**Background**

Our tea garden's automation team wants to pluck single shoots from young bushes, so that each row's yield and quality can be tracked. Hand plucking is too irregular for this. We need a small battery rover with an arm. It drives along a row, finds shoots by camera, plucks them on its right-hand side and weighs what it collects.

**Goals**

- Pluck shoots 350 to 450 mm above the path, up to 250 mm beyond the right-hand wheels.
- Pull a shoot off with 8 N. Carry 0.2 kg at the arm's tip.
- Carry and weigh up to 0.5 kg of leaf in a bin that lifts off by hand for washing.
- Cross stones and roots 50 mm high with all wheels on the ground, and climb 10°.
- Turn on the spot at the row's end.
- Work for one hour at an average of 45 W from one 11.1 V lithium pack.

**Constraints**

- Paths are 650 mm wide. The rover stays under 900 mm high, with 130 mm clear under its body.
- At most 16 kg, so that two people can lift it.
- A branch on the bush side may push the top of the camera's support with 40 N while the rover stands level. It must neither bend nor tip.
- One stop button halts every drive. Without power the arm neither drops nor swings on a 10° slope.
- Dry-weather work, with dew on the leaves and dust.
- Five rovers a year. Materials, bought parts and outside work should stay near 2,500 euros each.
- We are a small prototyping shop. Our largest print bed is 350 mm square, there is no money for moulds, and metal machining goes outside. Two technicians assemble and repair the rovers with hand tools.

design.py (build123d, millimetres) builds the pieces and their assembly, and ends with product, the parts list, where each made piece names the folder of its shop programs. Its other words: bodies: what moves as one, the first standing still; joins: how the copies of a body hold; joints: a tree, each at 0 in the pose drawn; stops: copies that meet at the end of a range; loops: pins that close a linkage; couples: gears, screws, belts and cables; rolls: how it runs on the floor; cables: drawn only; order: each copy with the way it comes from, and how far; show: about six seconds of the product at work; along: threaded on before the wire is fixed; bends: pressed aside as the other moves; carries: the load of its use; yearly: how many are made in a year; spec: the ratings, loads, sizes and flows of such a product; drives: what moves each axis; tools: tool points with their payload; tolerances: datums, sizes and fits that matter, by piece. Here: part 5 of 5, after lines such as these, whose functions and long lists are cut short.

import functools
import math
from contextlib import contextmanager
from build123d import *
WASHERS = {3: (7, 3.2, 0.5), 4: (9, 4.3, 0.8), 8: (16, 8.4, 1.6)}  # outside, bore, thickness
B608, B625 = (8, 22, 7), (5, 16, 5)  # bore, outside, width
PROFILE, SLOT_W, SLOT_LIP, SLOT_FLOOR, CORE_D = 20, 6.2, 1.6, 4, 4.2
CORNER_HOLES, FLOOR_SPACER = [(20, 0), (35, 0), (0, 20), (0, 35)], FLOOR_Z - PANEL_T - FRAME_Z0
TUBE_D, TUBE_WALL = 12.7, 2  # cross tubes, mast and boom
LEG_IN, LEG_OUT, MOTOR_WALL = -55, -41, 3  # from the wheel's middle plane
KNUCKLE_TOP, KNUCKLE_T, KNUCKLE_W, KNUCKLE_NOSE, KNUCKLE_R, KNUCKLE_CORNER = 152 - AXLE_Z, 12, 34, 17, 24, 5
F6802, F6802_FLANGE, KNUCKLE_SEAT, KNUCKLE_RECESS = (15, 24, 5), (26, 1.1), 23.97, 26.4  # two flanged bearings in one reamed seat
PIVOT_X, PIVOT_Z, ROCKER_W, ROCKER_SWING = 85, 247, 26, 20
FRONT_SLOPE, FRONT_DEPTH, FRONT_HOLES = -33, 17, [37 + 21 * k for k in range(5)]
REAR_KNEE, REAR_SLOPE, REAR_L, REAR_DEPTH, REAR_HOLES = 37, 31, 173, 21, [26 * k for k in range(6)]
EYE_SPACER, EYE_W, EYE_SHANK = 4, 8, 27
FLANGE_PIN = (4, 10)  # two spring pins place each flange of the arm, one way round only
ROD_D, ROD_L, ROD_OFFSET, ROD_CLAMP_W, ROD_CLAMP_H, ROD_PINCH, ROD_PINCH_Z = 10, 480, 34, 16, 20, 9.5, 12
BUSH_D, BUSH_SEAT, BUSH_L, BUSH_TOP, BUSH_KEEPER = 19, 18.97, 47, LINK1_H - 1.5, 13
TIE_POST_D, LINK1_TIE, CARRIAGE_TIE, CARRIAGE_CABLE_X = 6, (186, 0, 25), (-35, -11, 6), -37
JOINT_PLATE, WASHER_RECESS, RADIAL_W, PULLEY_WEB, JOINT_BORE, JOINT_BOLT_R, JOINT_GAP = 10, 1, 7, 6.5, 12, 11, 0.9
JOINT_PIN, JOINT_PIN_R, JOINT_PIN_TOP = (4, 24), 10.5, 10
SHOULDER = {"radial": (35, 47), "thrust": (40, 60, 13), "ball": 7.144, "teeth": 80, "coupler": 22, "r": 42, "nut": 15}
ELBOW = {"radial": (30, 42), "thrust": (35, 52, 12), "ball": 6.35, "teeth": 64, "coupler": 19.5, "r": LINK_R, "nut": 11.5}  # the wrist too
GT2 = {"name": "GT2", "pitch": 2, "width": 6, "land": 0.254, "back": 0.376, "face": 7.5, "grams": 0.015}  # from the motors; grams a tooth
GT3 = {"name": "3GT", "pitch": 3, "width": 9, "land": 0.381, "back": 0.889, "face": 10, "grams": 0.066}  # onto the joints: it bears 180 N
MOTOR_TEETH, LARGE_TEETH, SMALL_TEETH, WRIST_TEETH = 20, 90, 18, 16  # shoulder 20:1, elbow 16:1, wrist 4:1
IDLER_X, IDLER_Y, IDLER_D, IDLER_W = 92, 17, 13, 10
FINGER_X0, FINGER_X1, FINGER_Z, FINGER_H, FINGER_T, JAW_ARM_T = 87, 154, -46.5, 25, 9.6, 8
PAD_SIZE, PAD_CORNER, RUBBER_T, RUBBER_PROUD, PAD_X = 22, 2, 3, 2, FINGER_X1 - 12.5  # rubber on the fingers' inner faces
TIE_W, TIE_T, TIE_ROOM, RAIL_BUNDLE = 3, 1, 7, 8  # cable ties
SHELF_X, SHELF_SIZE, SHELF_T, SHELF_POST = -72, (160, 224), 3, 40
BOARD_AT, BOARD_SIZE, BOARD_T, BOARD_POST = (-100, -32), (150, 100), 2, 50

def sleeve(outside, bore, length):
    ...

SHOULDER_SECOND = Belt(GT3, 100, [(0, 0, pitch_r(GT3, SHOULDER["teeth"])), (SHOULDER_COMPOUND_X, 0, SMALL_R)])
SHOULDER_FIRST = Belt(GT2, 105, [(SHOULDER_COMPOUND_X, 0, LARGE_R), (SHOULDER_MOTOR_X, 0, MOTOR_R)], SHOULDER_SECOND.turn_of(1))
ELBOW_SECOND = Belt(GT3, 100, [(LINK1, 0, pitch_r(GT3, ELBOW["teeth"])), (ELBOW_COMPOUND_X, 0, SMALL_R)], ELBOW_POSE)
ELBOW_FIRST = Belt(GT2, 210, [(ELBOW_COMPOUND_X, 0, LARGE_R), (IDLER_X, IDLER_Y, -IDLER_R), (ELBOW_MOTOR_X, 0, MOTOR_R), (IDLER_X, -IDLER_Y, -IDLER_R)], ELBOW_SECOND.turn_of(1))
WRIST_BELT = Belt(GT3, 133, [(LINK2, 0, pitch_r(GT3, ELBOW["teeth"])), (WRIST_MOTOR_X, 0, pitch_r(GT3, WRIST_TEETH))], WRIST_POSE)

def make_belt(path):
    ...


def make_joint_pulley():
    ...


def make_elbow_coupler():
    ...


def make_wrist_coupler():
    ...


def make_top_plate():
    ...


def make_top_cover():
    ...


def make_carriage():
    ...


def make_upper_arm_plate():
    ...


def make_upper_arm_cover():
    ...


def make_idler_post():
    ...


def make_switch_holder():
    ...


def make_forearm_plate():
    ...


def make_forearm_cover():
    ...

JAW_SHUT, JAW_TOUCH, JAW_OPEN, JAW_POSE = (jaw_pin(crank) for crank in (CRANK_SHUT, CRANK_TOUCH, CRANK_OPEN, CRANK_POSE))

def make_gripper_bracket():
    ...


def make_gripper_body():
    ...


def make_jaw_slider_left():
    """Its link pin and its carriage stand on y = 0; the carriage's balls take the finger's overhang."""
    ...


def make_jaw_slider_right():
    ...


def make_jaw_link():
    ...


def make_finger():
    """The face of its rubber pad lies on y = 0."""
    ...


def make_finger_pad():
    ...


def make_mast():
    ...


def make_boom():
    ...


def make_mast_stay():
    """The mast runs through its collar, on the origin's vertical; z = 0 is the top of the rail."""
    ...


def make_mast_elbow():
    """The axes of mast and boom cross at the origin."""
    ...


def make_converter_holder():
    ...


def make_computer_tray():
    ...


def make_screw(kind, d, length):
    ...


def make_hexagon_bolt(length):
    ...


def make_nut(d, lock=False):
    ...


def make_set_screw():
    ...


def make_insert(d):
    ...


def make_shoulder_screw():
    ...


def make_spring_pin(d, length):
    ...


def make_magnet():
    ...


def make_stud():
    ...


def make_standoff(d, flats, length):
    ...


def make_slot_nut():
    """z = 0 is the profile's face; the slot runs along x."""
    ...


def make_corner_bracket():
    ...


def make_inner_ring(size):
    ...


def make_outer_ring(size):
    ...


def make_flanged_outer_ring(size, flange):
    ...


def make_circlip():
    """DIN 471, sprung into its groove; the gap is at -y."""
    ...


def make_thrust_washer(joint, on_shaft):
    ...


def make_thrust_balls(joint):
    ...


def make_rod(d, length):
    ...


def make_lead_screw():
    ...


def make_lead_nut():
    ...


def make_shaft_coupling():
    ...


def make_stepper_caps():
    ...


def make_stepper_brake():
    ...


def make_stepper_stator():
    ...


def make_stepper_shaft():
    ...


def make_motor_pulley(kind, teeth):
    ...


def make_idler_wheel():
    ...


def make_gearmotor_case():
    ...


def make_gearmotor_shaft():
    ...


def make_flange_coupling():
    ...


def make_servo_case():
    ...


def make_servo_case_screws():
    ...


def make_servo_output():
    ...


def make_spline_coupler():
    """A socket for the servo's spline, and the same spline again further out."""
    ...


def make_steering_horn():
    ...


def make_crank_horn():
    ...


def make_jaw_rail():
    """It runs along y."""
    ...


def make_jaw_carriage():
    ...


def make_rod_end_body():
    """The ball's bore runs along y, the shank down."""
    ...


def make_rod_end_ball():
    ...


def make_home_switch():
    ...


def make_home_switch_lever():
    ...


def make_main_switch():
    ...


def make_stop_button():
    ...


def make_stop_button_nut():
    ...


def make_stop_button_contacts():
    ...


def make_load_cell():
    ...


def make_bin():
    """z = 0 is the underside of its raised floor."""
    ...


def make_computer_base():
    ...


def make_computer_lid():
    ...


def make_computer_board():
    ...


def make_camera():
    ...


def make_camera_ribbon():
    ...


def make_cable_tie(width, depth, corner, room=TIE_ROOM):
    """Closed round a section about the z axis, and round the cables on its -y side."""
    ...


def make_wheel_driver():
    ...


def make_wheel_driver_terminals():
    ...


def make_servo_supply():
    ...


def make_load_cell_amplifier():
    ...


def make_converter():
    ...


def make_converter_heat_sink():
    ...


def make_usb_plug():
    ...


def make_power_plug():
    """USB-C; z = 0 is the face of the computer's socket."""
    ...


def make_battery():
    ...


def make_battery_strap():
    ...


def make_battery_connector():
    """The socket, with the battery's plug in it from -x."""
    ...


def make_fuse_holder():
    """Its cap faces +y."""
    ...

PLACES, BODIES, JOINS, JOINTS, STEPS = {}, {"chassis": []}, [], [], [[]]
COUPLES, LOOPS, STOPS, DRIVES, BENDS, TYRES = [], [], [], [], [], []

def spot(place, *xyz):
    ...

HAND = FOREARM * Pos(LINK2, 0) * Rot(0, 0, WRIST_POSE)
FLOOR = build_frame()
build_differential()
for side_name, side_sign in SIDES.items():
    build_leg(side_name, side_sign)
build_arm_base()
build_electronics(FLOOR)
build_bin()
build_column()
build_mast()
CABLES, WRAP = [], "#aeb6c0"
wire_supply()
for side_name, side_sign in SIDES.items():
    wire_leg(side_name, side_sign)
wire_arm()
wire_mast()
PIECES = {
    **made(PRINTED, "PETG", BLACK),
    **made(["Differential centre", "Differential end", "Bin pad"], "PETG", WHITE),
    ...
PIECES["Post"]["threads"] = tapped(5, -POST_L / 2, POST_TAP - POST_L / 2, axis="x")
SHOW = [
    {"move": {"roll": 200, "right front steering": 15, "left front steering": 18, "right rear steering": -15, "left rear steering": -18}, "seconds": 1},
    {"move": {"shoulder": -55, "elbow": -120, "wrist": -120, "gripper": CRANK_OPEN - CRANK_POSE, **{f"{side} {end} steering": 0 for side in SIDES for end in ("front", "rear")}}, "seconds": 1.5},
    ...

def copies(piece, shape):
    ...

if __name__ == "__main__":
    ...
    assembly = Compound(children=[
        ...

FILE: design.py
        *copies("Carriage", make_carriage()),  # Carriage
        *copies("Upper arm plate", make_upper_arm_plate()),  # Upper arm plate
        *copies("Switch holder", make_switch_holder()),  # Switch holder
        *copies("Joint pulley", make_joint_pulley()),  # Joint pulley
        *copies("Elbow coupler", make_elbow_coupler()),  # Elbow coupler
        *copies("Idler post", make_idler_post()),  # Idler post
        *copies("Upper arm cover", make_upper_arm_cover()),  # Upper arm cover
        *copies("Forearm plate", make_forearm_plate()),  # Forearm plate
        *copies("Wrist coupler", make_wrist_coupler()),  # Wrist coupler
        *copies("Forearm cover", make_forearm_cover()),  # Forearm cover
        *copies("Gripper bracket", make_gripper_bracket()),  # Gripper bracket
        *copies("Gripper body", make_gripper_body()),  # Gripper body
        *copies("Jaw slider right", make_jaw_slider_right()),  # Jaw slider right
        *copies("Finger", make_finger()),  # Finger
        *copies("Finger pad", make_finger_pad()),  # Finger pad
        *copies("Jaw slider left", make_jaw_slider_left()),  # Jaw slider left
        *copies("Jaw link", make_jaw_link()),  # Jaw link
        *copies("Top cover", make_top_cover()),  # Top cover
        *copies("Top plate", make_top_plate()),  # Top plate
        *copies("Mast stay", make_mast_stay()),  # Mast stay
        *copies("Mast", make_mast()),  # Mast
        *copies("Mast elbow", make_mast_elbow()),  # Mast elbow
        *copies("Boom", make_boom()),  # Boom
        *copies("Converter holder", make_converter_holder()),  # Converter holder
        *copies("Computer tray", make_computer_tray()),  # Computer tray
        *copies("Slot nut", make_slot_nut()),  # Slot nut
        *copies("Corner bracket", make_corner_bracket()),  # Corner bracket
        *copies("Floor spacer", sleeve(8, 4.3, FLOOR_SPACER)),  # Floor spacer
        *copies("Bearing 625 outer ring", make_outer_ring(B625)),  # Bearing 625 outer ring
        *copies("Bearing 625 inner ring", make_inner_ring(B625)),  # Bearing 625 inner ring
        *copies("Spacer sleeve", sleeve(8, 5.2, EYE_SPACER)),  # Spacer sleeve
        *copies("Bearing 608 outer ring", make_outer_ring(B608)),  # Bearing 608 outer ring
        *copies("Bearing 608 inner ring", make_inner_ring(B608)),  # Bearing 608 inner ring
        *copies("Steering servo case", make_servo_case()),  # Steering servo case
        *copies("Steering servo output", make_servo_output()),  # Steering servo output
        *copies("Steering servo screws", make_servo_case_screws()),  # Steering servo screws
        *copies("Spline coupler", make_spline_coupler()),  # Spline coupler
        *copies("Kingpin bearing outer ring", make_flanged_outer_ring(F6802, F6802_FLANGE)),  # Kingpin bearing outer ring
        *copies("Kingpin bearing inner ring", make_inner_ring(F6802)),  # Kingpin bearing inner ring
        *copies("Kingpin spacer", sleeve(18, 15.2, KNUCKLE_T - 2 * F6802[2])),  # Kingpin spacer
        *copies("Kingpin circlip", make_circlip()),  # Kingpin circlip
        *copies("Steering horn", make_steering_horn()),  # Steering horn
        *copies("Horn screw, nylon patch", make_screw("ISO7380", 3, 16)),  # Horn screw, nylon patch
        *copies("Gearmotor case", make_gearmotor_case()),  # Gearmotor case
        *copies("Gearmotor shaft", make_gearmotor_shaft()),  # Gearmotor shaft
        *copies("Drive screw, nylon patch", make_screw("ISO7380", 3, 8)),  # Drive screw, nylon patch
        *copies("Flange coupling", make_flange_coupling()),  # Flange coupling
        *copies("Set screw, nylon patch", make_set_screw()),  # Set screw, nylon patch
        *copies("Knuckle tie", make_cable_tie(KNUCKLE_W, LEG_OUT - LEG_IN, 0.1)),  # Knuckle tie
        *copies("Front arm tie", make_cable_tie(FRONT_DEPTH, ROCKER_W, 0.1)),  # Front arm tie

        *copies("Rear arm tie", make_cable_tie(ROCKER_W, REAR_DEPTH, 0.1)),  # Rear arm tie
        *copies("Link stud", make_stud()),  # Link stud
        *copies("Rod end body", make_rod_end_body()),  # Rod end body
        *copies("Rod end ball", make_rod_end_ball()),  # Rod end ball
        *copies("Home switch", make_home_switch()),  # Home switch
        *copies("Home switch lever", make_home_switch_lever()),  # Home switch lever
        *copies("Shoulder bearing outer ring", make_outer_ring((*SHOULDER["radial"], RADIAL_W))),  # Shoulder bearing outer ring
        *copies("Shoulder bearing inner ring", make_inner_ring((*SHOULDER["radial"], RADIAL_W))),  # Shoulder bearing inner ring
        *copies("Shoulder thrust housing washer", make_thrust_washer(SHOULDER, on_shaft=False)),  # Shoulder thrust housing washer
        *copies("Shoulder thrust balls", make_thrust_balls(SHOULDER)),  # Shoulder thrust balls
        *copies("Shoulder thrust shaft washer", make_thrust_washer(SHOULDER, on_shaft=True)),  # Shoulder thrust shaft washer
        *copies("Spring pin", make_spring_pin(*JOINT_PIN)),  # Spring pin
        *copies("Flange pin", make_spring_pin(*FLANGE_PIN)),  # Flange pin
        *copies("Braked stepper caps", make_stepper_caps()),  # Braked stepper caps
        *copies("Braked stepper stator", make_stepper_stator()),  # Braked stepper stator
        *copies("Braked stepper shaft", make_stepper_shaft()),  # Braked stepper shaft
        *copies("Braked stepper brake", make_stepper_brake()),  # Braked stepper brake
        *copies("Stepper caps", make_stepper_caps()),  # Stepper caps
        *copies("Stepper stator", make_stepper_stator()),  # Stepper stator
        *copies("Stepper shaft", make_stepper_shaft()),  # Stepper shaft
        *copies("Motor pulley 20T", make_motor_pulley(GT2, MOTOR_TEETH)),  # Motor pulley 20T
        *copies("Shoulder second belt", make_belt(SHOULDER_SECOND)),  # Shoulder second belt
        *copies("Shoulder first belt", make_belt(SHOULDER_FIRST)),  # Shoulder first belt
        *copies("Battery", make_battery()),  # Battery
        *copies("Battery strap", make_battery_strap()),  # Battery strap
        *copies("Battery connector", make_battery_connector()),  # Battery connector
        *copies("Fuse holder", make_fuse_holder()),  # Fuse holder
        *copies("Shelf standoff", make_standoff(4, 7, SHELF_POST)),  # Shelf standoff
        *copies("Wheel driver", make_wheel_driver()),  # Wheel driver
        *copies("Wheel driver terminals", make_wheel_driver_terminals()),  # Wheel driver terminals
        *copies("Servo supply", make_servo_supply()),  # Servo supply
        *copies("Load cell amplifier", make_load_cell_amplifier()),  # Load cell amplifier
        *copies("Board standoff", make_standoff(3, 5.5, BOARD_POST)),  # Board standoff
        *copies("Main switch", make_main_switch()),  # Main switch
        *copies("Stop button", make_stop_button()),  # Stop button
        *copies("Stop button nut", make_stop_button_nut()),  # Stop button nut
        *copies("Stop button contacts", make_stop_button_contacts()),  # Stop button contacts
        *copies("Load cell", make_load_cell()),  # Load cell
        *copies("Bin", make_bin()),  # Bin
        *copies("Bin washer", sleeve(*WASHERS[4])),  # Bin washer
        *copies("Bin screw", make_screw("ISO7380", 4, 5)),  # Bin screw
        *copies("Guide rod", make_rod(ROD_D, ROD_L)),  # Guide rod
        *copies("Magnet", make_magnet()),  # Magnet
        *copies("Linear ball bush", sleeve(BUSH_D, ROD_D + 0.04, BUSH_L)),  # Linear ball bush
        *copies("Lead screw", make_lead_screw()),  # Lead screw
        *copies("Lead nut", make_lead_nut()),  # Lead nut
        *copies("Lead nut screw, nylon patch", make_screw("ISO4762", 3, 8)),  # Lead nut screw, nylon patch
        *copies("Joint bearing outer ring", make_outer_ring((*ELBOW["radial"], RADIAL_W))),  # Joint bearing outer ring
        *copies("Joint bearing inner ring", make_inner_ring((*ELBOW["radial"], RADIAL_W))),  # Joint bearing inner ring
        *copies("Joint thrust housing washer", make_thrust_washer(ELBOW, on_shaft=False)),  # Joint thrust housing washer
        *copies("Joint thrust balls", make_thrust_balls(ELBOW)),  # Joint thrust balls
        *copies("Joint thrust shaft washer", make_thrust_washer(ELBOW, on_shaft=True)),  # Joint thrust shaft washer
        *copies("Idler wheel", make_idler_wheel()),  # Idler wheel
        *copies("Idler sleeve", sleeve(6.9, 4, IDLER_W)),  # Idler sleeve
        *copies("Elbow second belt", make_belt(ELBOW_SECOND)),  # Elbow second belt
        *copies("Elbow first belt", make_belt(ELBOW_FIRST)),  # Elbow first belt
        *copies("Link tie", make_cable_tie(TIE_POST_D, TIE_POST_D, 2.9, 4)),  # Link tie
        *copies("Carriage tie", make_cable_tie(TIE_POST_D, TIE_POST_D, 2.9, RAIL_BUNDLE)),  # Carriage tie
        *copies("Cap tie", make_cable_tie(TIE_POST_D, TIE_POST_D, 2.9)),  # Cap tie
        *copies("Motor pulley 16T", make_motor_pulley(GT3, WRIST_TEETH)),  # Motor pulley 16T
        *copies("Wrist belt", make_belt(WRIST_BELT)),  # Wrist belt
        *copies("Gripper servo case", make_servo_case()),  # Gripper servo case
        *copies("Gripper servo output", make_servo_output()),  # Gripper servo output
        *copies("Jaw rail", make_jaw_rail()),  # Jaw rail
        *copies("Jaw carriage", make_jaw_carriage()),  # Jaw carriage
        *copies("Crank horn", make_crank_horn()),  # Crank horn
        *copies("Shoulder screw, nylon patch", make_shoulder_screw()),  # Shoulder screw, nylon patch
        *copies("Shaft coupling", make_shaft_coupling()),  # Shaft coupling
        *copies("Rail tie", make_cable_tie(PROFILE, PROFILE, 0.1, RAIL_BUNDLE)),  # Rail tie
        *copies("Converter", make_converter()),  # Converter
        *copies("Converter heat sink", make_converter_heat_sink()),  # Converter heat sink
        *copies("Computer base", make_computer_base()),  # Computer base
        *copies("Computer board", make_computer_board()),  # Computer board
        *copies("Computer lid", make_computer_lid()),  # Computer lid
        *copies("Camera", make_camera()),  # Camera
        *copies("Camera ribbon", make_camera_ribbon()),  # Camera ribbon
        *copies("Mast tie", make_cable_tie(TUBE_D, TUBE_D, 6.3)),  # Mast tie
        *copies("USB plug", make_usb_plug()),  # USB plug
        *copies("Power plug", make_power_plug()),  # Power plug
        *copies("Insert M3", make_insert(3)),  # Insert M3
        *copies("Button screw M4x8", make_screw("ISO7380", 4, 8)),  # Button screw M4x8
        *copies("Button screw M4x30", make_screw("ISO7380", 4, 30)),  # Button screw M4x30
        *copies("Lock nut M4", make_nut(4, lock=True)),  # Lock nut M4
        *copies("Button screw M4x20", make_screw("ISO7380", 4, 20)),  # Button screw M4x20
        *copies("Tapping screw 2.9x16", make_screw("TAPPING", 2.9, 16)),  # Tapping screw 2.9x16
        *copies("Button screw M3x25", make_screw("ISO7380", 3, 25)),  # Button screw M3x25
        *copies("Lock nut M3", make_nut(3, lock=True)),  # Lock nut M3
        *copies("Button screw M4x10", make_screw("ISO7380", 4, 10)),  # Button screw M4x10
        *copies("Lock nut M5", make_nut(5, lock=True)),  # Lock nut M5
        *copies("Button screw M5x35", make_screw("ISO7380", 5, 35)),  # Button screw M5x35
        *copies("Tapping screw 2.2x9.5", make_screw("TAPPING", 2.2, 9.5)),  # Tapping screw 2.2x9.5
        *copies("Tapping screw 2.9x19", make_screw("TAPPING", 2.9, 19)),  # Tapping screw 2.9x19
        *copies("Tapping screw 3.5x13", make_screw("TAPPING", 3.5, 13)),  # Tapping screw 3.5x13
        *copies("Tapping screw 3.5x19", make_screw("TAPPING", 3.5, 19)),  # Tapping screw 3.5x19
        *copies("Tapping screw 2.9x13", make_screw("TAPPING", 2.9, 13)),  # Tapping screw 2.9x13
        *copies("Tapping screw 2.9x9.5", make_screw("TAPPING", 2.9, 9.5)),  # Tapping screw 2.9x9.5
        *copies("Insert M4", make_insert(4)),  # Insert M4
        *copies("Button screw M8x65", make_screw("ISO7380", 8, 65)),  # Button screw M8x65
        *copies("Lock nut M8", make_nut(8, lock=True)),  # Lock nut M8
        *copies("Hexagon bolt M8x120", make_hexagon_bolt(120)),  # Hexagon bolt M8x120
        *copies("Washer M8", sleeve(*WASHERS[8])),  # Washer M8
        *copies("Insert M5", make_insert(5)),  # Insert M5
        *copies("Nut M5", make_nut(5)),  # Nut M5
        *copies("Button screw M4x35", make_screw("ISO7380", 4, 35)),  # Button screw M4x35
        *copies("Button screw M5x45", make_screw("ISO7380", 5, 45)),  # Button screw M5x45
        *copies("Tapping screw 2.2x13", make_screw("TAPPING", 2.2, 13)),  # Tapping screw 2.2x13
        *copies("Cap screw M4x50", make_screw("ISO4762", 4, 50)),  # Cap screw M4x50
        *copies("Hexagon bolt M8x50", make_hexagon_bolt(50)),  # Hexagon bolt M8x50
        *copies("Button screw M3x8", make_screw("ISO7380", 3, 8)),  # Button screw M3x8
        *copies("Button screw M4x12", make_screw("ISO7380", 4, 12)),  # Button screw M4x12
        *copies("Button screw M3x12", make_screw("ISO7380", 3, 12)),  # Button screw M3x12
        *copies("Button screw M3x10", make_screw("ISO7380", 3, 10)),  # Button screw M3x10
        *copies("Button screw M4x16", make_screw("ISO7380", 4, 16)),  # Button screw M4x16
        *copies("Washer M4", sleeve(*WASHERS[4])),  # Washer M4
        *copies("Cap screw M5x16", make_screw("ISO4762", 5, 16)),  # Cap screw M5x16
        *copies("Tapping screw 2.2x22", make_screw("TAPPING", 2.2, 22)),  # Tapping screw 2.2x22
        *copies("Cap screw M4x45", make_screw("ISO4762", 4, 45)),  # Cap screw M4x45
        *copies("Button screw M4x45", make_screw("ISO7380", 4, 45)),  # Button screw M4x45
        *copies("Button screw M2.5x10", make_screw("ISO7380", 2.5, 10)),  # Button screw M2.5x10
        *copies("Tapping screw 2.2x6.5", make_screw("TAPPING", 2.2, 6.5)),  # Tapping screw 2.2x6.5
        *copies("Tapping screw 2.9x25", make_screw("TAPPING", 2.9, 25)),  # Tapping screw 2.9x25
        *copies("Cap screw M3x8", make_screw("ISO4762", 3, 8)),  # Cap screw M3x8
        *copies("Washer M3", sleeve(*WASHERS[3])),  # Washer M3
        *copies("Nut M4", make_nut(4)),  # Nut M4
    ])

product = {
    "name": "Tea-leaf plucking rover with SCARA arm",
    "yearly": 5,
    "pieces": PIECES,
    "bodies": BODIES,
    "joins": JOINS,
    "joints": JOINTS,
    "stops": STOPS,
    "loops": LOOPS,
    "couples": COUPLES,
    "bends": BENDS,
    "drives": DRIVES,  # the belt axes' peaks are a stepper's 0.31 N m at 1.8 A times the ratio, with no loss in the belts
    "tools": [{"on": "Finger-1", "at": spot(HAND, PAD_X, JAW_TOUCH - JAW_POSE, FINGER_Z), "payload_kg": 0.2}],
    "rolls": {"along": [1, 0, 0], "wheels": TYRES},
    "carries": [{"on": ["Bin-1"], "newtons": 5}],
    "tolerances": {"together": [["Carriage", "Turntable"], ["Carriage", "Top plate"]]},  # the rods' seats are reamed through sleeves in the carriage's bush seats
    # 11.1 V, 20 A at most: 3S 5.2 Ah pack, XT60 plug, 25 A fuse, 2.5 mm2 cores to the controller's XT60. Each lead ends in a keyed plug; unlike voltages have unlike plugs.
    # Switched rail, 11.1 V, 3 A: 4 A fuse and main switch (10 A), 0.75 mm2. It feeds the computer rail, the logic and, through the stop button's NC contact, the stop line.
    # Motor rail, 11.1 V, 17 A at most: 20 A fuse and 30 A relay. The stop line charges its capacitors through 4.7 ohm; the microcontroller reads the rail and then closes the relay.
    #   The stop button drops the relay and holds the microcontroller in reset; either alone stops all drives. A lamp shows that the rail is live.
    #   Lift, shoulder, elbow and wrist steppers, 2.4 A in all: one TMC2209 with heat sink each, 1.8 A peak a phase and half of it at rest; four-core 0.25 mm2. They hold while the rover drives.
    #   Shoulder brake, 0.35 A: a MOSFET with flyback diode, two-core 0.25 mm2. Without power it holds 6 N m at the joint; the lead screw locks itself; detent torque holds elbow and wrist.
    #   Wheel motors, 1.2 A each at stall: a 2 x 7 A bridge module a side, the corner motors on one channel and the middle one on the other, each with its own PWM line; two-core 0.5 mm2.
    # Servo rail, 6 V, 12 A (7.2 A from the motor rail): step-down module, back to the controller's plugs; four steering servos and the gripper servo, three-core 0.35 mm2.
    # Computer rail, 5 V, 5 A: converter on the boom; the camera hangs on the computer's ribbon, the controller on its serial line.
    # Logic, 5 V and 3.3 V: regulators on the controller. Four home switches, two-core, on inputs with pull-ups; load cell, four-core, on the HX711 module. The arm is homed with its jaws shut.
    "cables": CABLES,
    "order": STEPS[0],
    "show": SHOW,
    "spec": {"grams": 13600, "volts": 11.1, "watts": 45, "run_hours": 1,
             "loads": [{"on": "Finger-1", "newtons": 8, "way": [0, 0, -1]},  # the pull that breaks a shoot off
                       {"on": "Mast elbow-1", "newtons": 40, "way": [0, 1, 0]}],  # a push that all but tips the rover
             "work": [{"drive": "gripper", "by": "motor", "out": "left jaw", "travel": 20, "newtons": 9, "rated": 350}]},
}
